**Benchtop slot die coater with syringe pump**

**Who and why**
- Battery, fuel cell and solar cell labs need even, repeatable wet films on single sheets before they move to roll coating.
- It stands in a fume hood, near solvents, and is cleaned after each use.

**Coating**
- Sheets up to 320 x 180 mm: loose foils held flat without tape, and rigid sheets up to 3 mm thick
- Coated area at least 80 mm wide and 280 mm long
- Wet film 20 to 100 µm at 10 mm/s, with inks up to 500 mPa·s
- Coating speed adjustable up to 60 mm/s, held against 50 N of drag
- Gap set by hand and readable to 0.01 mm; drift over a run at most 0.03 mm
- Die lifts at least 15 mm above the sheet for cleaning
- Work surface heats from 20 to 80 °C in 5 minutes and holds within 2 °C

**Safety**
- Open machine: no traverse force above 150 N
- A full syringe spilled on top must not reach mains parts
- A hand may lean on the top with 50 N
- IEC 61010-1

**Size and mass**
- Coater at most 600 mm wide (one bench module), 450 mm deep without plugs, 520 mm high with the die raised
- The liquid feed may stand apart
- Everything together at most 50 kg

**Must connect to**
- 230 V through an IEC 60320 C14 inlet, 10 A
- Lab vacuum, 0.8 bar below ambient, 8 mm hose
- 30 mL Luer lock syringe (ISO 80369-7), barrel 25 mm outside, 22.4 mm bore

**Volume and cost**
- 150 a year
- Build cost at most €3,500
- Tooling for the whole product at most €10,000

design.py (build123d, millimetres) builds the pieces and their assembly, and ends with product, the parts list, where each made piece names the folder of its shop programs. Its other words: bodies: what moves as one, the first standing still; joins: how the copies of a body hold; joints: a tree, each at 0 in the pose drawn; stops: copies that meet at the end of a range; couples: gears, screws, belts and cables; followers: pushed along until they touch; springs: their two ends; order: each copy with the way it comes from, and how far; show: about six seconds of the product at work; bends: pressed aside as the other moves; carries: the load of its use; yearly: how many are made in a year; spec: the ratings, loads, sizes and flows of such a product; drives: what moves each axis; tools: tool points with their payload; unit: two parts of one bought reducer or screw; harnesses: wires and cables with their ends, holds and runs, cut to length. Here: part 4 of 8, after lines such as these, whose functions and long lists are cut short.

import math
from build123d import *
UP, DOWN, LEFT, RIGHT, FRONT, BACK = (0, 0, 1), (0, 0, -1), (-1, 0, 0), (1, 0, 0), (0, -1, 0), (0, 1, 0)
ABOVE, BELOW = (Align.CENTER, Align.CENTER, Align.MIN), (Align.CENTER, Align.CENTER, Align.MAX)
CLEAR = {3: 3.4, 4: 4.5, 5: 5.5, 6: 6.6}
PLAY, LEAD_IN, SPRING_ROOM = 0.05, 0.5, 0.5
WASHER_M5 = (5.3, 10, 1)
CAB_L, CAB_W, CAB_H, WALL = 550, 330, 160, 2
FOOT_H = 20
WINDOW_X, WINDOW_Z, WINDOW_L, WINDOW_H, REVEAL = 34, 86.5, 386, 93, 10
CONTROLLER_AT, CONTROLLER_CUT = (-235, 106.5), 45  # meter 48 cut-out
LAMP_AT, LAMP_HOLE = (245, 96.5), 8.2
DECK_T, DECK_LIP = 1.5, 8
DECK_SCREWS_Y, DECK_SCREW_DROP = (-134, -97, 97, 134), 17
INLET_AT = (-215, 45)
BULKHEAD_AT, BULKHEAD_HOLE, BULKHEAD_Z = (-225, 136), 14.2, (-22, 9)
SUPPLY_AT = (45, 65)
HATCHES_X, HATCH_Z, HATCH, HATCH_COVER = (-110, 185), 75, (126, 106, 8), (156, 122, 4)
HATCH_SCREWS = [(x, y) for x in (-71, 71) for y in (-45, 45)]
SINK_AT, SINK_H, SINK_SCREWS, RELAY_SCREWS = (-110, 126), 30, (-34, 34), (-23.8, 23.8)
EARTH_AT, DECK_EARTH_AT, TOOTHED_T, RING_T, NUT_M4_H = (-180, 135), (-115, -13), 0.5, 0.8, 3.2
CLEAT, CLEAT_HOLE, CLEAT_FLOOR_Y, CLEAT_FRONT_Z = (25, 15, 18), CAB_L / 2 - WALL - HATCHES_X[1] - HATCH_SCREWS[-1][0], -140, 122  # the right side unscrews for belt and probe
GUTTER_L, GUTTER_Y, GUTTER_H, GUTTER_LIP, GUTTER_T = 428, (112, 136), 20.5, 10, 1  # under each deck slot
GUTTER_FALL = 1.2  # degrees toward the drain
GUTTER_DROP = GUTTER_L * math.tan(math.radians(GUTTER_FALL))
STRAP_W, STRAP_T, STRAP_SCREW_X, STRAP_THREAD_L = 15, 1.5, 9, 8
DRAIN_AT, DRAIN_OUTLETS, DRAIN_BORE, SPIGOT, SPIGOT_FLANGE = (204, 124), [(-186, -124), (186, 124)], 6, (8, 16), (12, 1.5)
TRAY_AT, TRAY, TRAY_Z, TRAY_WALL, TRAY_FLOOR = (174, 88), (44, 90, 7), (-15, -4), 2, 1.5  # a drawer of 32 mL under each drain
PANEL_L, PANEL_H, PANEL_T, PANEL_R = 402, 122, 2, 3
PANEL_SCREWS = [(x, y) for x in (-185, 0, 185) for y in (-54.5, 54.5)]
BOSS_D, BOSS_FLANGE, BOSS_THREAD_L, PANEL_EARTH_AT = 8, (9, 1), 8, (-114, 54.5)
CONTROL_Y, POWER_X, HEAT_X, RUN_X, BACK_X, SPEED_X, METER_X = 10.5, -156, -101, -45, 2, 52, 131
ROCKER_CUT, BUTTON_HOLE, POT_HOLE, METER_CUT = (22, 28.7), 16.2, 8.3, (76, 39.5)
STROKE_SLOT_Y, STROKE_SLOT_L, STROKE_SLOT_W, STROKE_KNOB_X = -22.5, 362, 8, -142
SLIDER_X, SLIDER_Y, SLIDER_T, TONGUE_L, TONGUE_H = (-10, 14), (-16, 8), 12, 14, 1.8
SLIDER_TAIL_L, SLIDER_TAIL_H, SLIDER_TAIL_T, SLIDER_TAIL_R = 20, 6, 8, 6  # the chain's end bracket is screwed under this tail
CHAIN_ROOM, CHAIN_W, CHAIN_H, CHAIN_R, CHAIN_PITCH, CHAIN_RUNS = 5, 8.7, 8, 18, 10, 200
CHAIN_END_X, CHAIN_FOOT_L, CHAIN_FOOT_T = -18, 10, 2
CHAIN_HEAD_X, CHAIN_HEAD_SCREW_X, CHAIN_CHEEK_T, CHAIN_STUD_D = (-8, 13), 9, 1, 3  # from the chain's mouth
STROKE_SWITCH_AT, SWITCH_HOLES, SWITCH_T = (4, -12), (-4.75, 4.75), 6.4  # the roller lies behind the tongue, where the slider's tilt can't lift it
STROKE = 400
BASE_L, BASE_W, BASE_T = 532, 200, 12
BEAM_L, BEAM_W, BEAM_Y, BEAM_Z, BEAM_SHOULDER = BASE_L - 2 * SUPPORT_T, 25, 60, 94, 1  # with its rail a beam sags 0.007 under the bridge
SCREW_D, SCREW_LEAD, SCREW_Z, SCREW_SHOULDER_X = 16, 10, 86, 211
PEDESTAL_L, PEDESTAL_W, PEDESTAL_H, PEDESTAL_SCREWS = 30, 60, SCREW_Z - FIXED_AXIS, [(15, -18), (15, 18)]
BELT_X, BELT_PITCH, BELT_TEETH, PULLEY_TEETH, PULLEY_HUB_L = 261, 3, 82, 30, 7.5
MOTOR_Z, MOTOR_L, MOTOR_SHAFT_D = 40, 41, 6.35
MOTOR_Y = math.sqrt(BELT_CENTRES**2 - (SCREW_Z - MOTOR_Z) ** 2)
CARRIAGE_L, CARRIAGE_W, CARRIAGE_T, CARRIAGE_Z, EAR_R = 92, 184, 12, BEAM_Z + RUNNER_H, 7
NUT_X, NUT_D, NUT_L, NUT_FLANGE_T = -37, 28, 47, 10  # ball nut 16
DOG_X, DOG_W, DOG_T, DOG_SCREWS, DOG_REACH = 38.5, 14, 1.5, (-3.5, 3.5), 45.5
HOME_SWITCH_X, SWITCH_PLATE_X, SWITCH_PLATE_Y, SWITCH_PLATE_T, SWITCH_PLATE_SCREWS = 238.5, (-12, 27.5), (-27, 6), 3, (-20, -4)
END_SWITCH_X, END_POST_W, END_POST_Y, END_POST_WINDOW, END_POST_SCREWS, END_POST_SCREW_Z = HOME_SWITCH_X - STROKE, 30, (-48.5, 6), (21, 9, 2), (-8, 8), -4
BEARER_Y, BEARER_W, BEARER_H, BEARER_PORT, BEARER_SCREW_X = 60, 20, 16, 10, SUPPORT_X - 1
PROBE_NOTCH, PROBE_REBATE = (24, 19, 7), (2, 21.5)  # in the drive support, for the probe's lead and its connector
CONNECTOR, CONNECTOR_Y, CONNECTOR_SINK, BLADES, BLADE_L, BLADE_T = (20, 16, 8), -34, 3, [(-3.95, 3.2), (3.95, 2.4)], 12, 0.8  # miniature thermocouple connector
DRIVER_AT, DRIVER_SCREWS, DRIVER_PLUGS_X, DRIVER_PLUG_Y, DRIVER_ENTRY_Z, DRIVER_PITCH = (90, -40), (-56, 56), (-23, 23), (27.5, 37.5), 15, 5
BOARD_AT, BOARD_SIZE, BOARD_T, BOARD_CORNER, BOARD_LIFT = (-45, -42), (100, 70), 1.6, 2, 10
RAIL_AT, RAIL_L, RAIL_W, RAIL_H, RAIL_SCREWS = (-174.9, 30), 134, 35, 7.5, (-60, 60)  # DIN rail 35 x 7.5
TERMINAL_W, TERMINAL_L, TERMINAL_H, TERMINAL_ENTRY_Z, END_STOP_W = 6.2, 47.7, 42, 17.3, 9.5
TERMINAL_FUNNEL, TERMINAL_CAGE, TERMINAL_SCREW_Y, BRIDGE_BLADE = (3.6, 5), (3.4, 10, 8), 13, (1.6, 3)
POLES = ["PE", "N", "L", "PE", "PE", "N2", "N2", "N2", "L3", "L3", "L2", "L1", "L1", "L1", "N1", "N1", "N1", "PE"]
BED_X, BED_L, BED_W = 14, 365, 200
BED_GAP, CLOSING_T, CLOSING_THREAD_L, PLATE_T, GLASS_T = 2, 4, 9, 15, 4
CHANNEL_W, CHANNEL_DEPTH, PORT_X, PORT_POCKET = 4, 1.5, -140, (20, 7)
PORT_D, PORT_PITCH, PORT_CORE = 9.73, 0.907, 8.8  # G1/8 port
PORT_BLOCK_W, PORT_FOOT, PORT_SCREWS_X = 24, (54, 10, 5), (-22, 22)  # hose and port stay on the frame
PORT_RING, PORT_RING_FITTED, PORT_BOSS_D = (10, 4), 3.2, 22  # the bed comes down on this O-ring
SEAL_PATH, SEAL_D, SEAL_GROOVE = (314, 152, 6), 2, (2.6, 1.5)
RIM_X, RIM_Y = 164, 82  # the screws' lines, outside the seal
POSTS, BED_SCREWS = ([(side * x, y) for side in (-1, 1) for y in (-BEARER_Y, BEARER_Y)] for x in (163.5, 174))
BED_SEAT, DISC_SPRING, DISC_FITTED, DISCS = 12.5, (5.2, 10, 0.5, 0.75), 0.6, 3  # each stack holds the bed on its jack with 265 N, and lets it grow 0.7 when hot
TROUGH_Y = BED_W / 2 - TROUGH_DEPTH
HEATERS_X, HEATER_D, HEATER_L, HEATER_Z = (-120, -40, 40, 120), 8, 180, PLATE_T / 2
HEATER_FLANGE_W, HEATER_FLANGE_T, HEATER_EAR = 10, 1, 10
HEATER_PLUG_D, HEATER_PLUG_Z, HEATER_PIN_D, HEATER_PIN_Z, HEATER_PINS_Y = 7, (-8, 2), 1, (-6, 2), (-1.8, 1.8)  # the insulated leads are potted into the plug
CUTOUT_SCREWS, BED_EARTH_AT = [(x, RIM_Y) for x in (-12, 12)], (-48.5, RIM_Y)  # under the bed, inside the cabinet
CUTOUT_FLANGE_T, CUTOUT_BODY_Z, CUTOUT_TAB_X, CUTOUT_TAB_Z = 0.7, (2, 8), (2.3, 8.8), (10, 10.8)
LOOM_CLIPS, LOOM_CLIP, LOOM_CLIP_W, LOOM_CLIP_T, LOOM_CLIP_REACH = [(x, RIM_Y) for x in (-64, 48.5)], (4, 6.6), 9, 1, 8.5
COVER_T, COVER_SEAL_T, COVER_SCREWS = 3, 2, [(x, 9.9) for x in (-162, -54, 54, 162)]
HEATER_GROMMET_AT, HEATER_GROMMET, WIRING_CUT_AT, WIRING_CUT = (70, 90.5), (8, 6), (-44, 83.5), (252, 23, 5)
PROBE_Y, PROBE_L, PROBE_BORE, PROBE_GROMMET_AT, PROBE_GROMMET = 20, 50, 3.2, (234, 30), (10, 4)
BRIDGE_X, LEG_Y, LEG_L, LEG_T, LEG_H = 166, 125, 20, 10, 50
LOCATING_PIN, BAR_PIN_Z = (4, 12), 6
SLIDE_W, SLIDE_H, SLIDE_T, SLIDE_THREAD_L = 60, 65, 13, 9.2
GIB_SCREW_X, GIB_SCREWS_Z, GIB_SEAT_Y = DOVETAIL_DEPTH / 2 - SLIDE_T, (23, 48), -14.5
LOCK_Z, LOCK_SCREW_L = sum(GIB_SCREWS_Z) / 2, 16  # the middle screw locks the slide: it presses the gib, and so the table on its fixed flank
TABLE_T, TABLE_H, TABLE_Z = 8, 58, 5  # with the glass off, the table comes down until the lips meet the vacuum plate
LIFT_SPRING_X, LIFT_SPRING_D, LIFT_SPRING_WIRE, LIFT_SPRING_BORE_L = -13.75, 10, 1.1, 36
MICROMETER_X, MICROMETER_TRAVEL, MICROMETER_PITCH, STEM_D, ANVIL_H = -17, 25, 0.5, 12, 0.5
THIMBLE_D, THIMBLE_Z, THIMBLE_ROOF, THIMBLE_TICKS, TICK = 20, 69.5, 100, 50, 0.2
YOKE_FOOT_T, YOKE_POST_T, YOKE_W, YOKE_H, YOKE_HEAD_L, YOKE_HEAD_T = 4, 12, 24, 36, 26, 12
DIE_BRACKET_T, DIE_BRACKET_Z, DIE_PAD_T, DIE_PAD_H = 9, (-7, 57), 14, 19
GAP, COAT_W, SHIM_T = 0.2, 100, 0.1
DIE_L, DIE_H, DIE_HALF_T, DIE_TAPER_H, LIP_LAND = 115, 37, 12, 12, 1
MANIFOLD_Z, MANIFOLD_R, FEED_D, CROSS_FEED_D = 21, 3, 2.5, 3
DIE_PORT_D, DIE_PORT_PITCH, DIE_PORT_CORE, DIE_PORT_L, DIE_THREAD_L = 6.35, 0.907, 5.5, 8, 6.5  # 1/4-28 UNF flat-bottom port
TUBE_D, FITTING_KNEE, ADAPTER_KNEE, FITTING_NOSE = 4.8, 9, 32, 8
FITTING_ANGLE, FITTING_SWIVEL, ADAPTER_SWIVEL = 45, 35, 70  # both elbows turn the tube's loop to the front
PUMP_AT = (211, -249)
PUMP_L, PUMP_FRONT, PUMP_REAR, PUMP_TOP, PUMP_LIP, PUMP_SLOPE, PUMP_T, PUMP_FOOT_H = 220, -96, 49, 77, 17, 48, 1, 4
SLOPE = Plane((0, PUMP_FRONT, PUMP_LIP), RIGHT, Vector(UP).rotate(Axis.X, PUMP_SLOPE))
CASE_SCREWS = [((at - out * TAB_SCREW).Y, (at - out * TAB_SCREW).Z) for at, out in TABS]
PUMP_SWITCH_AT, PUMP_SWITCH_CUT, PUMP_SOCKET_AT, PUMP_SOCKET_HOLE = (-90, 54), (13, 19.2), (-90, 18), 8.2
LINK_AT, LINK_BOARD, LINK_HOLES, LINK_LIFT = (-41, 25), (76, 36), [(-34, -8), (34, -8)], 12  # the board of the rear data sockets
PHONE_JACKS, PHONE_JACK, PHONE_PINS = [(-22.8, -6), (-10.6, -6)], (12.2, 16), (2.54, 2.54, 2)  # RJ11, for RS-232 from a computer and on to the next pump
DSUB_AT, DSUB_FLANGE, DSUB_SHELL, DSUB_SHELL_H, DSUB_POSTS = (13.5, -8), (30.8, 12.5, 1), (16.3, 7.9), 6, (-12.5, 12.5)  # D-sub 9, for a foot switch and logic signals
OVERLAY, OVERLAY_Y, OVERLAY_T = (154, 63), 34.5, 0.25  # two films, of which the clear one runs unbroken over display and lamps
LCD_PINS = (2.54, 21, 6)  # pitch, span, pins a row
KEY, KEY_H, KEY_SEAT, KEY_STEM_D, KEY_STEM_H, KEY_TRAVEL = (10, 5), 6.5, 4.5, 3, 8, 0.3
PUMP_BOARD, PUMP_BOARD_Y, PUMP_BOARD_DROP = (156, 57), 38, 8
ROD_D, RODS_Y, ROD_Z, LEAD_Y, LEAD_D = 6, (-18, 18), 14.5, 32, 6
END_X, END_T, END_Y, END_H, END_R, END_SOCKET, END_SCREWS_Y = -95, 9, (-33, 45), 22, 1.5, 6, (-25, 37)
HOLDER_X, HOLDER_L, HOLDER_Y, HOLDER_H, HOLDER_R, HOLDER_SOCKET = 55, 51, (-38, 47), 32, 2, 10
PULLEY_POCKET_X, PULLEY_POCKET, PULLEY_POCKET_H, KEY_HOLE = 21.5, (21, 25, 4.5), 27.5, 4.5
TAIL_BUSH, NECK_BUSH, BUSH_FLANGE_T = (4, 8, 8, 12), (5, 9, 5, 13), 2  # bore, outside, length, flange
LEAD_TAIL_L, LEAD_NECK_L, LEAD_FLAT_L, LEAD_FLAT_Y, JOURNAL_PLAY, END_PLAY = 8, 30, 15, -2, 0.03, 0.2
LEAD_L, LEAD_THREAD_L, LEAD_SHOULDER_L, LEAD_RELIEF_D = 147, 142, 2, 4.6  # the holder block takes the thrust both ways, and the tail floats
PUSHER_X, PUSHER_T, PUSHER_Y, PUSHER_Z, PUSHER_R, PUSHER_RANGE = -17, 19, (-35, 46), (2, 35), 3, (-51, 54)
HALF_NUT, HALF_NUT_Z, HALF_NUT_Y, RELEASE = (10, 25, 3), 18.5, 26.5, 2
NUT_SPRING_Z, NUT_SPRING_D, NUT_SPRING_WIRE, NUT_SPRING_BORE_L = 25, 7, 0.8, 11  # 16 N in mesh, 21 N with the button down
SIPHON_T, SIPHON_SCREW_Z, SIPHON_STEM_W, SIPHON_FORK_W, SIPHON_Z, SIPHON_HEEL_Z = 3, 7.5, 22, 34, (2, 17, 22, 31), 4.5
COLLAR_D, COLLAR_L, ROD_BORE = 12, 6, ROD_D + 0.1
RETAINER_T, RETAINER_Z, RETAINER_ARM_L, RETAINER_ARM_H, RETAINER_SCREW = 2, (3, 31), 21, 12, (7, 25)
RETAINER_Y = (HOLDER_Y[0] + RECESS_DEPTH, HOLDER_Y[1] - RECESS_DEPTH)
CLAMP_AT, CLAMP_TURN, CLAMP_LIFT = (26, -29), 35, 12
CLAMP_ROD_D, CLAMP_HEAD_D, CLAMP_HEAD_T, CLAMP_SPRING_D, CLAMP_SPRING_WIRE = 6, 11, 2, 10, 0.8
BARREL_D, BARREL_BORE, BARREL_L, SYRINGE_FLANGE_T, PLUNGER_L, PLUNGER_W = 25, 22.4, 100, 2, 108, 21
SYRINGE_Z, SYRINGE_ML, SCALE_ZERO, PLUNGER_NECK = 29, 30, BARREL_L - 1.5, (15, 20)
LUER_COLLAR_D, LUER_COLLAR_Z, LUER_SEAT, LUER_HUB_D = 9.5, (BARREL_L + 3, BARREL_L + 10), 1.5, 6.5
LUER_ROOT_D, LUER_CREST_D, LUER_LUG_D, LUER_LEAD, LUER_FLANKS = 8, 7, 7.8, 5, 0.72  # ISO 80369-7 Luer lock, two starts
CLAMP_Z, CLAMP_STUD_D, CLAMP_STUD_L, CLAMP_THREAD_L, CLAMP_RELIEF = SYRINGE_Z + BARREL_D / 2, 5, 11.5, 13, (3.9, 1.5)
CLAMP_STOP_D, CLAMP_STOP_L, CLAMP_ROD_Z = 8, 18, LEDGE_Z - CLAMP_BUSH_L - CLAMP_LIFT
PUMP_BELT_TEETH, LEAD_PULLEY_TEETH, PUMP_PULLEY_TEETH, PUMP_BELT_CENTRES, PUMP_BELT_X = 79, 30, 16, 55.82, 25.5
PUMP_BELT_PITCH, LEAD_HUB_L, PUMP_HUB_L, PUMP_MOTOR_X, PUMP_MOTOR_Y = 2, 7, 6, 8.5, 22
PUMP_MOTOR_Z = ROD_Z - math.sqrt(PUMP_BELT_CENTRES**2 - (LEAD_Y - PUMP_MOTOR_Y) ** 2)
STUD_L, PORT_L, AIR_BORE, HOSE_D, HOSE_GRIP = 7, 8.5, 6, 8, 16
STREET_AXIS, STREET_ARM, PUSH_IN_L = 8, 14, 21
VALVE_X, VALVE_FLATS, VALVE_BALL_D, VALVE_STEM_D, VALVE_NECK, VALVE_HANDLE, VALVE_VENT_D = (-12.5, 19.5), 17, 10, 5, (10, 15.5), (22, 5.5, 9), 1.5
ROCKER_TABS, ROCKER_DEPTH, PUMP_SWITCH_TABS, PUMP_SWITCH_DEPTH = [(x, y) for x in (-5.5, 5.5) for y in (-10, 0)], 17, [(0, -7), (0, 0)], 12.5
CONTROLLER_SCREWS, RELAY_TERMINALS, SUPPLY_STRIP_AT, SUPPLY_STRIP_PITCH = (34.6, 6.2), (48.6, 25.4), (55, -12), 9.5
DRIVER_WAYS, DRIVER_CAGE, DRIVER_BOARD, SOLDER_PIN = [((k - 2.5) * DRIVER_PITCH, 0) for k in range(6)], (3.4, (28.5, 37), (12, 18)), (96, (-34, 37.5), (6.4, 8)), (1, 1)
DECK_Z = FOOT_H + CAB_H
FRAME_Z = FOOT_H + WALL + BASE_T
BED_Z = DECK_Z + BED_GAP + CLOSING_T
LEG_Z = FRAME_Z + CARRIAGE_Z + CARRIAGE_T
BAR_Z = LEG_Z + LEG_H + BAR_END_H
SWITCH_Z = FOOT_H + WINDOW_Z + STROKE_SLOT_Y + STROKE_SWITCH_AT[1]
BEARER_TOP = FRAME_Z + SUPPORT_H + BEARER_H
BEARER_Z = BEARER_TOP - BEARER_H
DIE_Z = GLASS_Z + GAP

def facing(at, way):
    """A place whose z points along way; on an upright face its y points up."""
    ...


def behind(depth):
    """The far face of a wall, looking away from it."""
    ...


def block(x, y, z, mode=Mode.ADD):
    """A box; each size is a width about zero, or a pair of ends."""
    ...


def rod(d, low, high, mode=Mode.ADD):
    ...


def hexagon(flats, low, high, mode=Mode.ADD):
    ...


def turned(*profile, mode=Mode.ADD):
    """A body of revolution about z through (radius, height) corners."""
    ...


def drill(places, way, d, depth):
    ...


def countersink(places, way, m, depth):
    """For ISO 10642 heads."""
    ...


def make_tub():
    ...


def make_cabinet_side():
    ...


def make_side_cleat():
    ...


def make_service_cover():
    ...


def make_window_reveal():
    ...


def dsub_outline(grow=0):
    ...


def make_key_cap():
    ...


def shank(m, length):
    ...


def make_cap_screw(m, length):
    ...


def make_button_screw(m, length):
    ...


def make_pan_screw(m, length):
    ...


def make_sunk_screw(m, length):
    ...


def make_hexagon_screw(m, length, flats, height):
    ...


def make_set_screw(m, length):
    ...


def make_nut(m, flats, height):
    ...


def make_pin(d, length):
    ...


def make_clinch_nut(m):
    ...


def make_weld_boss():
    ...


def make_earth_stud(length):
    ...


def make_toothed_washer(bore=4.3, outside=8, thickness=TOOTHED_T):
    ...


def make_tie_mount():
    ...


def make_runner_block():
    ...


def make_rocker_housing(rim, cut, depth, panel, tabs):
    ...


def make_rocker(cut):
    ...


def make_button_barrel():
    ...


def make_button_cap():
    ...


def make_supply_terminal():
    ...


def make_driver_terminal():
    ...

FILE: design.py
def make_driver_plug():
    _, (back, face), (_, top) = DRIVER_CAGE
    foot = DRIVER_BOARD[2][1]
    with BuildPart() as plug:
        block(32, DRIVER_PLUG_Y, (foot, 22))
        with Locations(*DRIVER_WAYS):
            block(*DRIVER_CAGE, Mode.SUBTRACT)
            drill([(0, face, DRIVER_ENTRY_Z)], BACK, 3, face - back)
            with Locations((0, (back + face) / 2)):
                block(*SOLDER_PIN, (foot, top), Mode.SUBTRACT)
                rod(3.3, top, 22, Mode.SUBTRACT)
    return plug.part


def make_mounting_rail():
    with BuildPart() as rail:
        block(RAIL_L, 27, (0, RAIL_H))
        block(RAIL_L, RAIL_W, (RAIL_H - 1, RAIL_H))
        block(RAIL_L, 25, (1, RAIL_H), Mode.SUBTRACT)
        drill([(x, 0) for x in RAIL_SCREWS], UP, CLEAR[4], 1)
    return rail.part


def rail_foot(width):
    """Lips that take the flanges of a rail whose face lies on z = 0."""
    block(width, 42, (-4, 0))
    block(width, 32, (-4, 0), Mode.SUBTRACT)
    block(width, RAIL_W, (-1, 0), Mode.SUBTRACT)


def make_terminal_bar(earthed=False):
    """The current bar with its two screw clamps. That of an earth terminal stands on the rail."""
    (width, length, height), mouth = TERMINAL_CAGE, TERMINAL_L / 2 - TERMINAL_FUNNEL[1]
    low, high = TERMINAL_ENTRY_Z - height / 2, TERMINAL_ENTRY_Z + height / 2
    with BuildPart() as bar:
        block(width, 2 * mouth, (low, TERMINAL_ENTRY_Z))
        with GridLocations(0, 2 * mouth - length, 1, 2):
            block(width, length, (0 if earthed else low, high))
        with GridLocations(0, 2 * TERMINAL_SCREW_Y, 1, 2):
            rod(3.2, high, 30)
            block(0.6, 4, (29, 30), Mode.SUBTRACT)
        for side in (-1, 1):
            drill([(0, side * mouth, TERMINAL_ENTRY_Z)], (0, -side, 0), 2.4, length - 1)
        block(*BRIDGE_BLADE, (low, high), Mode.SUBTRACT)
    return bar.part


def make_rail_terminal(earthed=False):
    end, bar = TERMINAL_L / 2, make_terminal_bar(earthed)
    with BuildPart() as terminal:
        with BuildSketch(Plane.YZ):
            Polygon((-end, 0), (end, 0), (end, 28), (16.5, 33), (16.5, TERMINAL_H), (-16.5, TERMINAL_H), (-16.5, 33), (-end, 28), align=None)
        extrude(amount=TERMINAL_W / 2, both=True)
        rail_foot(TERMINAL_W)
        for side in (-1, 1):  # wire entries and the shafts of their clamp screws
            drill([(0, side * end, TERMINAL_ENTRY_Z)], (0, -side, 0), *TERMINAL_FUNNEL)
            drill([(0, side * TERMINAL_SCREW_Y, TERMINAL_H)], DOWN, 3.3, TERMINAL_H - TERMINAL_ENTRY_Z)
        room = bar.bounding_box()
        block(room.size.X, room.size.Y, (room.min.Z, TERMINAL_ENTRY_Z + TERMINAL_CAGE[2] / 2), Mode.SUBTRACT)
        block(2.4, 3.4, (TERMINAL_ENTRY_Z, TERMINAL_H), Mode.SUBTRACT)  # bridge shaft
    return terminal.part


def make_bridge_comb(ways):
    thickness, width = BRIDGE_BLADE
    with BuildPart() as comb:
        block((-thickness / 2, (ways - 1) * TERMINAL_W + thickness / 2), width, (0, 1))
        with Locations(*[(k * TERMINAL_W, 0) for k in range(ways)]):
            block(thickness, width + 0.04, (TERMINAL_ENTRY_Z - TERMINAL_CAGE[2] / 2 - TERMINAL_H, 0))  # sprung blades
    return comb.part


def make_terminal_bridge(ways):
    comb = make_bridge_comb(ways)
    with BuildPart() as grip:
        block((-2, (ways - 1) * TERMINAL_W + 2), 5, (0, 2))
        add(comb, mode=Mode.SUBTRACT)
    return grip.part


def make_end_stop():
    with BuildPart() as stop:
        block(END_STOP_W, 44, (0, 28))
        chamfer(stop.edges().filter_by(Axis.X).group_by(Axis.Z)[-1], 8)
        rail_foot(END_STOP_W)
        drill([(0, 0, 28)], DOWN, 6, 14)
    return stop.part


def make_drag_chain():
    """From the mouth of its fixed end, on the floor, round the bend to the stroke slider."""
    bend, middle = (STROKE_KNOB_X - CHAIN_RUNS) / 2, CHAIN_H / 2 + CHAIN_R
    links = [Pos(bend + (k + 0.5) * CHAIN_PITCH, 0, middle + side * CHAIN_R) for side, end in ((-1, 0), (1, STROKE_KNOB_X)) for k in range(round((end - bend) / CHAIN_PITCH) - 1)]
    links += [Pos(bend, 0, middle) * Rot(Y=angle) * Pos(Z=-CHAIN_R) for angle in range(15, 180, 30)]
    with BuildPart() as chain:
        for height, width, mode in ((CHAIN_H, CHAIN_W, Mode.ADD), (CHAIN_ROOM, CHAIN_ROOM, Mode.SUBTRACT)):
            with BuildSketch(Plane.XZ):
                with Locations((0, middle)):
                    SlotCenterToCenter(-2 * bend, 2 * CHAIN_R + height)
                    SlotCenterToCenter(-2 * bend, 2 * CHAIN_R - height, mode=Mode.SUBTRACT)
                with Locations((0, 0), (STROKE_KNOB_X, middle)):
                    Rectangle(STROKE, 2 * middle, align=(Align.MIN, Align.MIN), mode=Mode.SUBTRACT)
            extrude(amount=width / 2, both=True, mode=mode)
        with Locations(*links):  # windows between the cross bars
            Box(CHAIN_PITCH / 2, CHAIN_ROOM, 1.5 * CHAIN_H, mode=Mode.SUBTRACT)
        with Locations(*[facing((STROKE_KNOB_X + CHAIN_HEAD_X[0] / 2, 0, middle + CHAIN_R), way) for way in (FRONT, BACK)]):  # studs of the last link
            rod(CHAIN_STUD_D, CHAIN_ROOM / 2, CHAIN_W / 2 + CHAIN_CHEEK_T / 2)
        block((0, CHAIN_FOOT_L), CHAIN_W, (0, CHAIN_FOOT_T))
        countersink([(CHAIN_FOOT_L / 2, 0, CHAIN_FOOT_T)], DOWN, 3, CHAIN_FOOT_T)
    return chain.part


def make_chain_bracket():
    """The chain's moving end; its cheeks snap over the studs of the last link."""
    top, back, width = CHAIN_H / 2, CHAIN_HEAD_X[0], CHAIN_W + 2 * CHAIN_CHEEK_T
    with BuildPart() as bracket:
        block(CHAIN_HEAD_X, CHAIN_W, (top, top + CHAIN_FOOT_T))
        block((back, 0), width, (-top, top + CHAIN_FOOT_T))
        block((back, 0), CHAIN_W + 2 * PLAY, (-top, top), Mode.SUBTRACT)
        drill([(back / 2, -width / 2, 0)], BACK, CHAIN_STUD_D + 2 * PLAY, width)
        countersink([(CHAIN_HEAD_SCREW_X, 0, top)], UP, 3, CHAIN_FOOT_T)
    return bracket.part


def make_cutout_cap():
    with BuildPart() as cap:
        with BuildSketch():
            SlotOverall(32, 8)
        extrude(amount=CUTOUT_FLANGE_T)
        rod(17, 0, CUTOUT_BODY_Z[0])
        drill([(x, 0) for x, _ in CUTOUT_SCREWS], UP, CLEAR[3], CUTOUT_FLANGE_T)
    return cap.part


def make_cutout_tab():
    (root, tip), (low, high) = CUTOUT_TAB_X, CUTOUT_TAB_Z
    with BuildPart() as tab:  # bent flat
        block((root - (high - low), root), 4.8, (5.5, high))
        block((root, tip), 4.8, CUTOUT_TAB_Z)
    return tab.part


def make_cutout():
    tab = make_cutout_tab()
    with BuildPart() as body:
        rod(15, *CUTOUT_BODY_Z)
        block(3, 10, (CUTOUT_BODY_Z[1], 11.5))  # rib between the tabs
        with PolarLocations(0, 2):
            add(tab, mode=Mode.SUBTRACT)
    return body.part


def make_probe():
    with BuildPart() as probe:
        rod(3, -PROBE_L, 0)
        rod(6, -8, 0)
        hexagon(8, 0, 4)
        rod(4, 0, 10)
    return probe.part


def connector_half(side):
    """The plug lies toward +x, and its blades in the socket."""
    length, width, thickness = CONNECTOR
    with BuildPart() as half:
        with Locations((side * length / 2, 0)):
            Box(*CONNECTOR, align=ABOVE)
        chamfer(half.edges().filter_by(Axis.Z).group_by(Axis.X)[-(side > 0)], width / 4)
        for y, blade_w in BLADES:
            with Locations((0, y, thickness / 2)):
                block((-BLADE_L, 0), blade_w, BLADE_T, Mode.ADD if side > 0 else Mode.SUBTRACT)
    return half.part


def make_probe_plug():
    return connector_half(1)


def make_probe_socket():
    middle = [(-CONNECTOR[0] / 2, 0, CONNECTOR[2])]
    with BuildPart() as socket:
        add(connector_half(-1))
        drill(middle, DOWN, 2.4, CONNECTOR[2])
        drill(middle, DOWN, 4.2, CONNECTOR_SINK)
    return socket.part


def make_tact_switch():
    with BuildPart() as switch:
        block(6, 6, (0, 3.5))
        rod(KEY_STEM_D + 0.1, 1 - KEY_TRAVEL, 3.5, Mode.SUBTRACT)
    return switch.part


def make_lcd():
    with BuildPart() as lcd:
        block(48, 22, (4, 6.8))
        with GridLocations(*LCD_PINS, 2):
            block(0.5, 0.3, (0, 4))
    return lcd.part


def make_led():
    with BuildPart() as led:
        rod(3, 0, PUMP_BOARD_DROP - OVERLAY_T)
        fillet(led.edges().sort_by(Axis.Z)[-1], 1.2)
        rod(4, 0, 4.5)
    return led.part


def make_dc_socket():
    with BuildPart() as socket:
        turned((0, -13), (3.25, -13), (3.25, -8), (4, -8), (4, 0), (5, 0), (5, 2), (2.8, 2), (2.8, -7), (1, -7), (1, 1), (0, 1))
    return socket.part


def make_phone_jack():
    face = LINK_LIFT + PUMP_T
    with BuildPart() as jack:
        block(*PHONE_JACK, (0, face))
        for width, top in ((9.9, 1.4), (6.2, 3.2), (4.1, 5)):  # for the plug and its latch
            block(width, (-5.5, top), (1.5, face), Mode.SUBTRACT)
        with GridLocations(1.02, 0, 4, 1):  # contact springs
            block(0.45, (-5.5, -4), (1.5, face - 3))
    return jack.part


def make_dsub_socket():
    shell, posts = dsub_outline(), [(x, 0, LINK_LIFT) for x in DSUB_POSTS]
    with BuildPart() as socket:
        with BuildSketch():
            RectangleRounded(*DSUB_FLANGE)
        extrude(amount=LINK_LIFT)
        extrude(shell, LINK_LIFT + DSUB_SHELL_H, dir=UP)
        for y, count in ((1.42, 5), (-1.42, 4)):
            drill([((k - (count - 1) / 2) * 2.77, y, LINK_LIFT) for k in range(count)], UP, 1.1, DSUB_SHELL_H)
        drill(posts, DOWN, 3, 6)
    return socket.part


def make_jack_post():
    with BuildPart() as post:
        hexagon(4.75, 0, DSUB_SHELL_H - PUMP_T)
        shank(3, 6)
        rod(2.85, 1, DSUB_SHELL_H, Mode.SUBTRACT)  # 4-40 UNC
    return post.part

# Bought fluid parts


def make_bed_seal():
    length, width, radius = SEAL_PATH
    with BuildPart() as seal:
        with BuildLine():
            FilletPolyline(*[(x * length / 2, y * width / 2) for x, y in ((-1, -1), (1, -1), (1, 1), (-1, 1))], radius=radius, close=True)
        with BuildSketch(Plane.YZ), Locations((-width / 2, 0)):
            Circle(SEAL_D / 2)
        sweep()
    return seal.part


def make_port_ring():
    bore, cord = PORT_RING
    with BuildPart() as ring:
        Torus((bore + cord) / 2, cord / 2)
    return ring.part


def make_bulkhead():
    inside, outside = BULKHEAD_Z
    with BuildPart() as union:
        hexagon(17, 0, outside)
        rod(14, inside, 0)
        Hole(AIR_BORE / 2)
        drill([(0, 0, outside)], DOWN, PORT_D, PORT_L)
        drill([(0, 0, inside)], UP, HOSE_D, HOSE_GRIP)  # push-in 8
    return union.part


def make_street_elbow():
    with BuildPart() as elbow:
        block((-7, STREET_ARM), 14, (0, STREET_AXIS + 7))
        chamfer(elbow.edges().filter_by(Axis.X), 1)
        rod(PORT_D, -STUD_L, 0)
        rod(AIR_BORE + 0.5, -STUD_L, STREET_AXIS + 4, Mode.SUBTRACT)
        drill([(0, 0, STREET_AXIS)], RIGHT, AIR_BORE, STREET_ARM)
        drill([(STREET_ARM, 0, STREET_AXIS)], LEFT, PORT_D, PORT_L)
    return elbow.part


def make_vacuum_valve():
    seat, mouth = VALVE_X
    with BuildPart() as body:
        with BuildSketch(Plane.YZ.offset(seat), Plane.YZ.offset(mouth - 6)):
            RegularPolygon(VALVE_FLATS / 2, 6, major_radius=False)
        extrude(amount=6)
        rod(VALVE_NECK[0], 0, VALVE_NECK[1])
        with Locations(facing((0, 0, 0), RIGHT)):
            rod(VALVE_FLATS - 1, seat, mouth)
            rod(PORT_D, seat - STUD_L, seat)
            Hole(AIR_BORE / 2)
        drill([(mouth, 0, 0)], LEFT, PORT_D, PORT_L)
        Sphere(VALVE_BALL_D / 2 + PLAY, mode=Mode.SUBTRACT)
        drill([(0, 0, 0)], UP, VALVE_STEM_D + 2 * PLAY, VALVE_NECK[1])
        drill([(0, 0, 0)], BACK, VALVE_VENT_D, VALVE_FLATS)
    return body.part


def make_valve_handle():
    (length, width, height), (neck_d, neck_h) = VALVE_HANDLE, VALVE_NECK
    with BuildPart() as handle:
        with BuildSketch(Plane.XY.offset(neck_h + LEAD_IN)):
            Circle(neck_d / 2)
            SlotOverall(length, width)
        extrude(amount=height)
        fillet(handle.edges().group_by(Axis.Z)[-1], 0.8)
        rod(VALVE_STEM_D, 0, neck_h + LEAD_IN)
        Sphere(VALVE_BALL_D / 2)
        drill([(-VALVE_BALL_D / 2, 0, 0)], RIGHT, AIR_BORE, VALVE_BALL_D)
        drill([(0, 0, 0)], FRONT, VALVE_VENT_D, VALVE_BALL_D)  # shut, it lets air into the bed
    return handle.part


def make_push_in_fitting():
    with BuildPart() as fitting:
        rod(PORT_D, -STUD_L, 0)
        hexagon(14, 0, 5)
        rod(13.8, 0, PUSH_IN_L - 2.5)
        rod(11, 0, PUSH_IN_L)  # release collar
        Hole(AIR_BORE / 2)
        drill([(0, 0, PUSH_IN_L)], DOWN, HOSE_D, HOSE_GRIP)  # push-in 8
    return fitting.part


def elbow_nose(knee, swivel):
    with Locations(Pos(Z=knee) * Rot(Z=swivel) * Rot(X=FITTING_ANGLE)):
        rod(6.5, 0, FITTING_NOSE)
        rod(FEED_D + 0.5, -1, FITTING_NOSE, Mode.SUBTRACT)


def make_die_fitting():
    with BuildPart() as fitting:
        rod(DIE_PORT_CORE - 0.3, -DIE_PORT_L, 0)
        rod(DIE_PORT_D, -5, 0)
        hexagon(8, 0, 5)
        rod(7.5, 0, FITTING_KNEE + 3)
        elbow_nose(FITTING_KNEE, FITTING_SWIVEL)
        rod(FEED_D, -DIE_PORT_L, FITTING_KNEE + 0.5, Mode.SUBTRACT)
    return fitting.part


def luer_cone(base, mode=Mode.ADD):
    """ISO 80369-7: 4 across at the tip, 6% taper."""
    turned((0, base), (2.27, base), (2, base + 9), (0, base + 9), mode=mode)


def luer_thread(root_d, crest_d, low, high):
    """Both starts of a Luer lock's thread, of a helix that crosses x at z = 0."""
    root, crest = root_d / 2, crest_d / 2
    foot = 0.25 + abs(root - crest) / 2
    with BuildPart() as start:
        with BuildLine():
            Helix(LUER_LEAD, high - low, crest)
        with BuildSketch(Plane.XZ):
            Polygon((root, -foot), (crest, -0.25), (crest, 0.25), (root, foot), align=None)
        sweep(is_frenet=True)
    return [Pos(Z=low) * Rot(Z=360 * low / LUER_LEAD + turn) * start.part for turn in (0, 180)]


def make_syringe_barrel():
    outer, inner, (low, high) = BARREL_D / 2, BARREL_BORE / 2, LUER_COLLAR_Z
    thread, millilitre = luer_thread(LUER_ROOT_D + 0.4, LUER_CREST_D, low + 1, high - 1), 1000 / (math.pi * inner**2)
    with BuildPart() as barrel:
        with BuildSketch():
            SlotOverall(42, 28)
        extrude(amount=-SYRINGE_FLANGE_T)
        turned((0, 0), (outer, 0), (outer, BARREL_L), (LUER_COLLAR_D / 2, low), (0, low))
        rod(LUER_COLLAR_D, low, high)
        rod(LUER_ROOT_D, low, high, Mode.SUBTRACT)
        luer_cone(low)
        turned((0, -SYRINGE_FLANGE_T), (inner, -SYRINGE_FLANGE_T), (inner, SCALE_ZERO), (0, BARREL_L + 2), mode=Mode.SUBTRACT)
        Hole(1.1)
        for every, depth in ((1, TICK), (5, 2 * TICK)):  # millilitre scale
            with Locations(*[Rot(Z=45) * Pos(0, outer, SCALE_ZERO - k * millilitre) for k in range(0, SYRINGE_ML + 1, every)]):
                Box(BARREL_D, 2 * depth, 2 * TICK, mode=Mode.SUBTRACT)
        add(thread)
    return barrel.part


def make_plunger():
    neck, rib, shoulder = PLUNGER_NECK[0] / 2, PLUNGER_W / 2, PLUNGER_NECK[1]
    with BuildPart() as plunger:
        rod(27, 0, SYRINGE_FLANGE_T)
        for plane in (Plane.XZ, Plane.YZ):
            with BuildSketch(plane):
                Polygon((-neck, 0), (neck, 0), (rib, shoulder), (rib, PLUNGER_L), (-rib, PLUNGER_L), (-rib, shoulder), align=None)
            extrude(amount=0.75, both=True)
        rod(PLUNGER_W + 0.6, PLUNGER_L - 2, PLUNGER_L)
    return plunger.part


def make_plunger_seal():
    lip = BARREL_BORE / 2
    with BuildPart() as seal:
        turned((0, 0), (lip, 0), (lip, 2), (lip - 0.8, 3), (lip - 0.8, 5), (lip, 6), (lip, 8), (0, 11.5))
    return seal.part


def make_luer_adapter():
    lugs, collar = luer_thread(LUER_HUB_D - 0.4, LUER_LUG_D, 1, 2), LUER_COLLAR_Z[1] - LUER_COLLAR_Z[0] - 1
    with BuildPart() as adapter:
        rod(LUER_HUB_D, 0, ADAPTER_KNEE)
        rod(LUER_COLLAR_D, collar, collar + 4)
        hexagon(8, ADAPTER_KNEE - FITTING_KNEE, ADAPTER_KNEE - 4)
        rod(7.5, ADAPTER_KNEE - 4, ADAPTER_KNEE + 3)
        elbow_nose(ADAPTER_KNEE, 180 + ADAPTER_SWIVEL)
        luer_cone(-LUER_SEAT, Mode.SUBTRACT)
        rod(FEED_D, 0, ADAPTER_KNEE + 0.5, Mode.SUBTRACT)
        with Locations(Rot(Z=360 * (LUER_COLLAR_Z[0] + LUER_SEAT + LUER_FLANKS) / LUER_LEAD)):  # screwed home behind the collar's thread
            add(lugs)
    return adapter.part


# Where the modules stand

CABINET = Pos(Z=FOOT_H)
FLOOR = CABINET * Pos(Z=WALL)
FRONT_WALL = CABINET * facing((0, -CAB_W / 2, 0), FRONT)
SIDES = [CABINET * facing((side * (CAB_L / 2 - WALL), 0, 0), (side, 0, 0)) for side in (-1, 1)]
DECK_FIXINGS = [side * Pos(y, CAB_H - DECK_SCREW_DROP) for side in SIDES for y in DECK_SCREWS_Y]
INLET, BULKHEAD, SUPPLY = (CABINET * facing((x, CAB_W / 2, z), BACK) for x, z in (INLET_AT, BULKHEAD_AT, SUPPLY_AT))
SUPPLY_STRIP = SUPPLY * behind(WALL) * Pos(*SUPPLY_STRIP_AT)
STREET_ELBOW = BULKHEAD * Pos(Z=BULKHEAD_Z[1]) * Rot(Z=180)
VALVE = STREET_ELBOW * Pos(STREET_ARM - VALVE_X[0], 0, STREET_AXIS)
VACUUM_INLET = VALVE * facing((VALVE_X[1], 0, 0), RIGHT)
HATCHES = [CABINET * facing((x, CAB_W / 2, HATCH_Z), BACK) for x in HATCHES_X]
HATCH_FIXINGS = [hatch * Pos(x, y, DECK_T) for hatch in HATCHES for x, y in HATCH_SCREWS]  # toothed washers earth the covers and the heat sink through the paint
CLEATS = [
    CABINET * Plane((CAB_L / 2 - WALL - CLEAT_HOLE, y, z), RIGHT, out).location for y, z, out in (
        *[(CAB_W / 2 - WALL, HATCH_Z + z, BACK) for x, z in HATCH_SCREWS if x < 0], (CLEAT_FLOOR_Y, WALL, DOWN), (WALL - CAB_W / 2, CLEAT_FRONT_Z, FRONT),
    )
]  # two take screws of the right hatch, one a screw from below, and the last backs the front wall
SIDE_FIXING = CLEATS[2] * Pos(Z=WALL)
HATCH_NUTS = [hatch * Pos(x, y) * behind(WALL) for hatch in HATCHES for x, y in HATCH_SCREWS if hatch is HATCHES[0] or x > 0]
SINK_FIXINGS = [CABINET * Pos(*SINK_AT) * facing((x, 0), DOWN) for x in SINK_SCREWS]
DECK_BRACKETS = [Rot(Z=turn) * Pos(CAB_L / 2 - WALL, 0, DECK_Z - DECK_T) for turn in (180, 0)]
EARTH, DECK_EARTH = FLOOR * Pos(*EARTH_AT), DECK_BRACKETS[0] * facing((-DECK_T, *DECK_EARTH_AT), LEFT)
BONDING = EARTH * Pos(Z=TOOTHED_T + RING_T + NUT_M4_H)  # the incoming earth has a nut of its own
RELAY = FLOOR * Pos(*SINK_AT, SINK_H)
CONTROLLER, LAMP = FRONT_WALL * Pos(*CONTROLLER_AT), FRONT_WALL * Pos(*LAMP_AT)
PANEL = FRONT_WALL * Pos(WINDOW_X, WINDOW_Z, -WALL - REVEAL)
POWER, HEAT, RUN, RUN_BACK, SPEED, METER = (PANEL * Pos(x, CONTROL_Y) for x in (POWER_X, HEAT_X, RUN_X, BACK_X, SPEED_X, METER_X))
PANEL_EARTH = PANEL * Pos(*PANEL_EARTH_AT) * behind(PANEL_T)
STROKE_STOP = PANEL * Pos(STROKE_KNOB_X, STROKE_SLOT_Y)
STROKE_SWITCH = STROKE_STOP * Pos(*STROKE_SWITCH_AT, -PANEL_T - SLIDER_T) * Rot(Y=180)
CHAIN_END = STROKE_STOP * Pos(CHAIN_END_X, SLIDER_Y[0] - CHAIN_FOOT_T - CHAIN_H / 2, SLIDER_TAIL_T / 2 - PANEL_T - SLIDER_T)
CHAIN, CHAIN_HEAD = FLOOR * Pos(WINDOW_X + CHAIN_END_X, CHAIN_END.position.Y), Pos(CHAIN_END.position)
SWITCH_PLATE = facing((HOME_SWITCH_X, -BASE_W / 2, SWITCH_Z), FRONT)
HOME_SWITCH = SWITCH_PLATE * Pos(Z=SWITCH_PLATE_T)
END_POST = facing((END_SWITCH_X, -BASE_W / 2, SWITCH_Z), FRONT)
END_SWITCH = END_POST * Pos(Z=SWITCH_PLATE_T + SWITCH_T) * Rot(Y=180)
FRAME = Pos(Z=FRAME_Z)
BEAMS = [FRAME * Pos(0, y, BEAM_Z) for y in (-BEAM_Y, BEAM_Y)]
BEAM_ENDS = [beam * facing((side * BASE_L / 2, 0, 0), (side, 0, 0)) for side in (1, -1) for beam in BEAMS]
STRAPS = [Pos(BED_X, 0, BEARER_TOP) * Rot(Z=turn) * Pos(X=GUTTER_L / 2) for turn in (180, 0)]
GUTTERS = [Pos(BED_X, 0, BEARER_TOP - STRAP_T - GUTTER_H - GUTTER_DROP / 2) * Rot(Z=turn) * Rot(Y=GUTTER_FALL) for turn in (180, 0)]
SPIGOTS, OUTLETS = [gutter * facing(DRAIN_AT, DOWN) for gutter in GUTTERS], [FLOOR * Pos(*at) for at in DRAIN_OUTLETS]
TRAYS = [CABINET * Rot(Z=turn) * Pos(*TRAY_AT) for turn in (180, 0)]
DUCT, PORT = Pos(0, BEARER_Y + BEARER_W / 2, BEARER_Z), Pos(BED_X + PORT_X, 0, BEARER_Z)
PORT_MOUTH = PORT * facing((-PORT_BLOCK_W / 2, 0, BEARER_H / 2), LEFT)
PROBE_SOCKET = facing((BASE_L / 2 - PROBE_REBATE[0], CONNECTOR_Y, BEARER_Z - PROBE_REBATE[1] + CONNECTOR[1] / 2), RIGHT)
SCREW = FRAME * facing((SCREW_SHOULDER_X, 0, SCREW_Z), LEFT)
MOTOR = FRAME * facing((SCREW_SHOULDER_X + PEDESTAL_L, MOTOR_Y, MOTOR_Z), RIGHT)
SCREW_PULLEY, MOTOR_PULLEY = (FRAME * facing((BELT_X, y, z), RIGHT) for y, z in ((0, SCREW_Z), (MOTOR_Y, MOTOR_Z)))
CARRIAGE = FRAME * Pos(BRIDGE_X - BED_X, 0, CARRIAGE_Z)
NUT = CARRIAGE * Pos(NUT_X, 0, SCREW_Z - CARRIAGE_Z)
BALL_NUT = NUT * facing((0, 0, 0), RIGHT)
DOG = CARRIAGE * Pos(DOG_X, -CARRIAGE_W / 2, CARRIAGE_T / 2)
BOARD, DRIVER, RAIL = (FRAME * Pos(*at) for at in (BOARD_AT, DRIVER_AT, RAIL_AT))
TERMINALS = [RAIL * Pos((k - (len(POLES) - 1) / 2) * TERMINAL_W, 0, RAIL_H) for k in range(len(POLES))]
BED = Pos(BED_X, 0, BED_Z)
BED_SEATS = [BED * Pos(x, y, PLATE_T - BED_SEAT) for x, y in BED_SCREWS]
DISC_STACK = [Pos(Z=WASHER_M5[2] + k * DISC_FITTED) * (behind(-DISC_SPRING[3]) if k % 2 else Pos()) for k in range(DISCS)]  # in series
COVER_SEATS = [BED * facing((-x, TROUGH_Y, z), BACK) for x, z in COVER_SCREWS]
BED_CLIPS = [BED * facing((x, y, -CLOSING_T), DOWN) for x, y in LOOM_CLIPS]
HEATERS = [BED * facing((x, TROUGH_Y + HEATER_FLANGE_T, HEATER_Z), BACK) * Rot(Z=180 * (x < 0)) for x in HEATERS_X]
HEATER_PINS = [place * Pos(Y=y) for place in HEATERS for y in HEATER_PINS_Y]
PROBE = BED * facing((BED_L / 2, PROBE_Y, HEATER_Z), RIGHT)
HEATER_HOLE, PROBE_HOLE = BED * Pos(*HEATER_GROMMET_AT, -CLOSING_T), Pos(BED_X, 0, DECK_Z) * Pos(*PROBE_GROMMET_AT)
BED_REAR = BED * facing((0, BED_W / 2, 0), BACK)
CUTOUT = BED * facing((0, RIM_Y, -CLOSING_T), DOWN)
CUTOUT_TABS = [CUTOUT * Rot(Z=turn) for turn in (180, 0)]
BED_EARTH = BED * facing((*BED_EARTH_AT, -CLOSING_T), DOWN)
LEGS = [Pos(BRIDGE_X, 0, LEG_Z) * Rot(Z=turn) * Pos(Y=-LEG_Y) for turn in (0, 180)]
SLIDE = Pos(BRIDGE_X - LEG_L / 2, 0, BAR_Z)
SLIDE_LOCK = SLIDE * facing((GIB_SCREW_X, GIB_SEAT_Y, LOCK_Z), FRONT)
MICROMETER = SLIDE * Pos(MICROMETER_X, 0, SLIDE_H + YOKE_H)
DIE_BRACKET = SLIDE * Pos(X=-SLIDE_T - TABLE_T)
DIE = DIE_BRACKET * Pos(-DIE_PAD_T - DIE_HALF_T, 0, DIE_Z - BAR_Z)
DIE_PORT = DIE * Pos(-SHIM_T - DIE_HALF_T / 2, 0, DIE_H)
DIE_INLET = DIE_PORT * Pos(Z=FITTING_KNEE) * Rot(Z=FITTING_SWIVEL) * Rot(X=FITTING_ANGLE) * Pos(Z=FITTING_NOSE)
PUMP = Pos(*PUMP_AT)
PUMP_SIDES = [PUMP * facing((side * PUMP_L / 2, y, z), (side, 0, 0)) for side in (-1, 1) for y, z in CASE_SCREWS]
PUMP_SWITCH, PUMP_SOCKET = (PUMP * facing((x, PUMP_REAR, z), BACK) for x, z in (PUMP_SWITCH_AT, PUMP_SOCKET_AT))
LINK_WALL = PUMP * facing((LINK_AT[0], PUMP_REAR, LINK_AT[1]), BACK)
LINK = LINK_WALL * Pos(Z=-PUMP_T - LINK_LIFT)
KEYPAD = PUMP * SLOPE.location
KEY_BOARD = KEYPAD * Pos(Z=-PUMP_BOARD_DROP)
END, PUSHER, HOLDER = (PUMP * Pos(x, 0, PUMP_TOP) for x in (END_X, PUSHER_X, HOLDER_X))
LEAD_TAIL = END * facing((BUSH_FLANGE_T, LEAD_Y, ROD_Z), RIGHT)
LEAD_NECK, LEAD_THRUST = (HOLDER * facing((x, LEAD_Y, ROD_Z), way) for x, way in ((0, LEFT), (PULLEY_POCKET_X - PULLEY_POCKET[0] / 2 + BUSH_FLANGE_T, RIGHT)))
LEAD_PULLEY = HOLDER * facing((PUMP_BELT_X, LEAD_Y, ROD_Z), RIGHT) * Rot(Z=180)
PUMP_MOTOR = HOLDER * facing((PUMP_MOTOR_X, PUMP_MOTOR_Y, PUMP_MOTOR_Z), RIGHT) * Rot(Z=180)
PUMP_PULLEY = PUMP_MOTOR * Pos(Z=PUMP_BELT_X - PUMP_MOTOR_X)
GUIDE_SLEEVE = PUSHER * facing((0, RODS_Y[1], ROD_Z), RIGHT)
LEAD_SCREW = HOLDER * facing((-END_PLAY - LEAD_L, LEAD_Y, ROD_Z), RIGHT)
COLLAR = PUSHER * facing((PUSHER_RANGE[1], RODS_Y[0], ROD_Z), RIGHT)
COLLAR_SCREW = COLLAR * facing((0, COLLAR_D / 2, COLLAR_L / 2), BACK)
SIPHON, SIPHON_SCREW = PUSHER * facing((SYRINGE_FLANGE_T, 0, 0), RIGHT), PUSHER * facing((-PUSHER_T, 0, SIPHON_SCREW_Z), LEFT)
RETAINER_SCREWS = [HOLDER * facing((RETAINER_SCREW[0], y, RETAINER_SCREW[1]), way) * Pos(Z=RETAINER_T) for y, way in zip(RETAINER_Y, (FRONT, BACK))]
NUT_SPRING = PUSHER * facing((-PUSHER_T / 2, HALF_NUT_Y - RELEASE, NUT_SPRING_Z), BACK)
NUT_BUTTON = PUSHER * facing((-PUSHER_T / 2, PUSHER_Y[1] + RELEASE, HALF_NUT_Z), BACK)
CLAMP = HOLDER * Pos(*CLAMP_AT)
CLAMP_ARM = CLAMP * Pos(Z=CLAMP_Z) * Rot(Z=CLAMP_TURN)
CLAMP_ROD = CLAMP * Pos(Z=CLAMP_ROD_Z)
CLAMP_SPRING = CLAMP_ROD * Pos(Z=CLAMP_HEAD_T - CLAMP_STOP_L)
LIFT_SPRING = SLIDE * Pos(X=LIFT_SPRING_X)
LIFT_SPRING_L, NUT_SPRING_L, CLAMP_SPRING_L = TABLE_Z + LIFT_SPRING_BORE_L, RELEASE + NUT_SPRING_BORE_L, CLAMP_LIFT + CLAMP_STOP_L - CLAMP_HEAD_T
BARREL, PLUNGER = (place * facing((0, 0, SYRINGE_Z), RIGHT) for place in (HOLDER, PUSHER))
ADAPTER = BARREL * Pos(Z=LUER_COLLAR_Z[0] + LUER_SEAT)
SYRINGE_OUTLET = ADAPTER * Pos(Z=ADAPTER_KNEE) * Rot(Z=180 + ADAPTER_SWIVEL) * Rot(X=FITTING_ANGLE) * Pos(Z=FITTING_NOSE)

# Cable tie mounts: place, the way they face, the way of the bundle and its thickness
FLOOR_Z, ROOF_Z, INSIDE_X, INSIDE_Y, PANEL_BACK_Y = FOOT_H + WALL, DECK_Z - DECK_T, CAB_L / 2 - WALL, CAB_W / 2 - WALL, PANEL.position.Y + PANEL_T
PANEL_LOOM_Z, LAMP_LOOM_Z, RISER_X, CONTROL_LOOM_Y = 147, 36, 262, -90
TIES = {
    "switches 1": ((-185, -50, FRAME_Z), UP, FRONT, 10.8),
    "switches 2": ((-200, -88, FRAME_Z), UP, FRONT, 10.8),
    "switches 3": ((-198, -INSIDE_Y, 118), BACK, UP, 9.3),
    "switches 4": ((-155, PANEL_BACK_Y, PANEL_LOOM_Z), BACK, RIGHT, 9.3),
    "switches 5": ((-100, PANEL_BACK_Y, PANEL_LOOM_Z), BACK, RIGHT, 6.2),
    **{f"lamp {k}": ((x, -INSIDE_Y, LAMP_LOOM_Z), BACK, RIGHT, 5) for k, x in enumerate((-210, -70, 70, 210), 1)},
    "lamp 5": ((242, -INSIDE_Y, 75), BACK, UP, 5),
    "supply": ((-95, 88, FRAME_Z), UP, RIGHT, 6),
    "deck earth": ((-INSIDE_X, 115, 70), RIGHT, UP, 2.6),
    "bed": ((-198, INSIDE_Y, 112), FRONT, DOWN, 5),
    "relay 1": ((-240, -113, FLOOR_Z), UP, RIGHT, 3),
    "relay 2": ((-145, -113, FLOOR_Z), UP, RIGHT, 3),
    "relay 3": ((-112, -60, FRAME_Z), UP, BACK, 3),
    "relay 4": ((-70, 60, FRAME_Z), UP, BACK, 3),
    "24 V 1": ((-35, 70, FRAME_Z), UP, FRONT, 5),
    "24 V 2": ((55, 38, FRAME_Z), UP, RIGHT, 4),
    **{f"panel {k}": ((x, CONTROL_LOOM_Y, FRAME_Z), UP, RIGHT, 6.8) for k, x in enumerate((25, 110, 195), 1)},
    **{f"panel {k}": ((RISER_X, -INSIDE_Y, z), BACK, UP, 6.4) for k, z in enumerate((60, 120), 4)},
    **{f"panel {k}": ((x, PANEL_BACK_Y, PANEL_LOOM_Z), BACK, LEFT, d) for k, (x, d) in enumerate(((205, 4.6), (128, 4.6), (65, 3.4), (18, 2.4)), 6)},
    "stroke": ((-2, -115, FLOOR_Z), UP, RIGHT, 2),
    "chain foot": ((CHAIN.position.X + CHAIN_FOOT_L + 11, CHAIN.position.Y, FLOOR_Z), UP, LEFT, 2),
    "end switch": ((-135, -88, FRAME_Z), UP, FRONT, 2),
}


if __name__ == "__main__":
    cap_m2x10, cap_m4x20, cap_m5x16, cap_m5x20, cap_m5x35 = (make_cap_screw(*size) for size in ((2, 10), (4, 20), (5, 16), (5, 20), (5, 35)))
    pan_m3x5, pan_m3x6, pan_m3x8, pan_m4x8, pan_m4x10 = (make_pan_screw(*size) for size in ((3, 5), (3, 6), (3, 8), (4, 8), (4, 10)))
    button_m3x6, button_m4x8, button_m6x12 = (make_button_screw(*size) for size in ((3, 6), (4, 8), (6, 12)))
    sunk_m3x10, sunk_m4x12, set_m4x5, nut_m3 = make_sunk_screw(3, 10), make_sunk_screw(4, 12), make_set_screw(4, 5), make_nut(3, 5.5, 2.4)
    mains_switch = make_rocker_housing((25, 31), ROCKER_CUT, ROCKER_DEPTH, PANEL_T, ROCKER_TABS)
    mains_rocker, button_barrel, button_cap = make_rocker(ROCKER_CUT), make_button_barrel(), make_button_cap()
    runner, key, tact_switch = make_runner_block(), make_key_cap(), make_tact_switch()
    cap_m3x12, locating_pin = make_cap_screw(3, 12), make_pin(*LOCATING_PIN)
    terminal, terminal_bar, tie_mount = make_rail_terminal(), make_terminal_bar(), make_tie_mount()
    supply_terminal, driver_terminal, toothed_washer = make_supply_terminal(), make_driver_terminal(), make_toothed_washer()

    assembly = Compound(children=[
        CABINET * make_tub(),  # Tub-1
        *[side * make_cabinet_side() for side in SIDES],  # Cabinet side
        *[place * make_side_cleat() for place in CLEATS],  # Side cleat
        *[place * behind(DECK_T) * make_clinch_nut(4) for place in CLEATS[:3]],  # Side nut
        SIDE_FIXING * Pos(Z=TOOTHED_T) * make_hexagon_screw(4, 8, 7, 2.8),  # Side screw-1
        *[PANEL * Rot(Z=turn) * make_window_reveal() for turn in (0, 180)],  # Window reveal
        *[PANEL * Pos(x, y) * behind(-REVEAL) * make_weld_boss() for x, y in PANEL_SCREWS],  # Weld boss
        CABINET * Pos(*EARTH_AT) * make_earth_stud(16),  # Earth stud-1
        DECK_EARTH * Pos(Z=-DECK_T) * make_earth_stud(10),  # Deck earth stud-1
        PANEL_EARTH * Pos(Z=-PANEL_T) * make_earth_stud(10),  # Panel earth stud-1
        *[place * toothed_washer for place in (EARTH, BONDING, DECK_EARTH, BED_EARTH, PANEL_EARTH, *SINK_FIXINGS, *HATCH_FIXINGS, SIDE_FIXING)],  # Toothed washer

        *[place * Pos(Z=TOOTHED_T + RING_T) * make_nut(4, 7, NUT_M4_H) for place in (EARTH, BONDING, DECK_EARTH, PANEL_EARTH)],  # Earth nut
        *[hatch * make_service_cover() for hatch in HATCHES],  # Service cover
        *[place * make_clinch_nut(4) for place in HATCH_NUTS],  # Service cover nut
        *[place * Pos(Z=TOOTHED_T) * button_m4x8 for place in HATCH_FIXINGS],  # Service cover screw
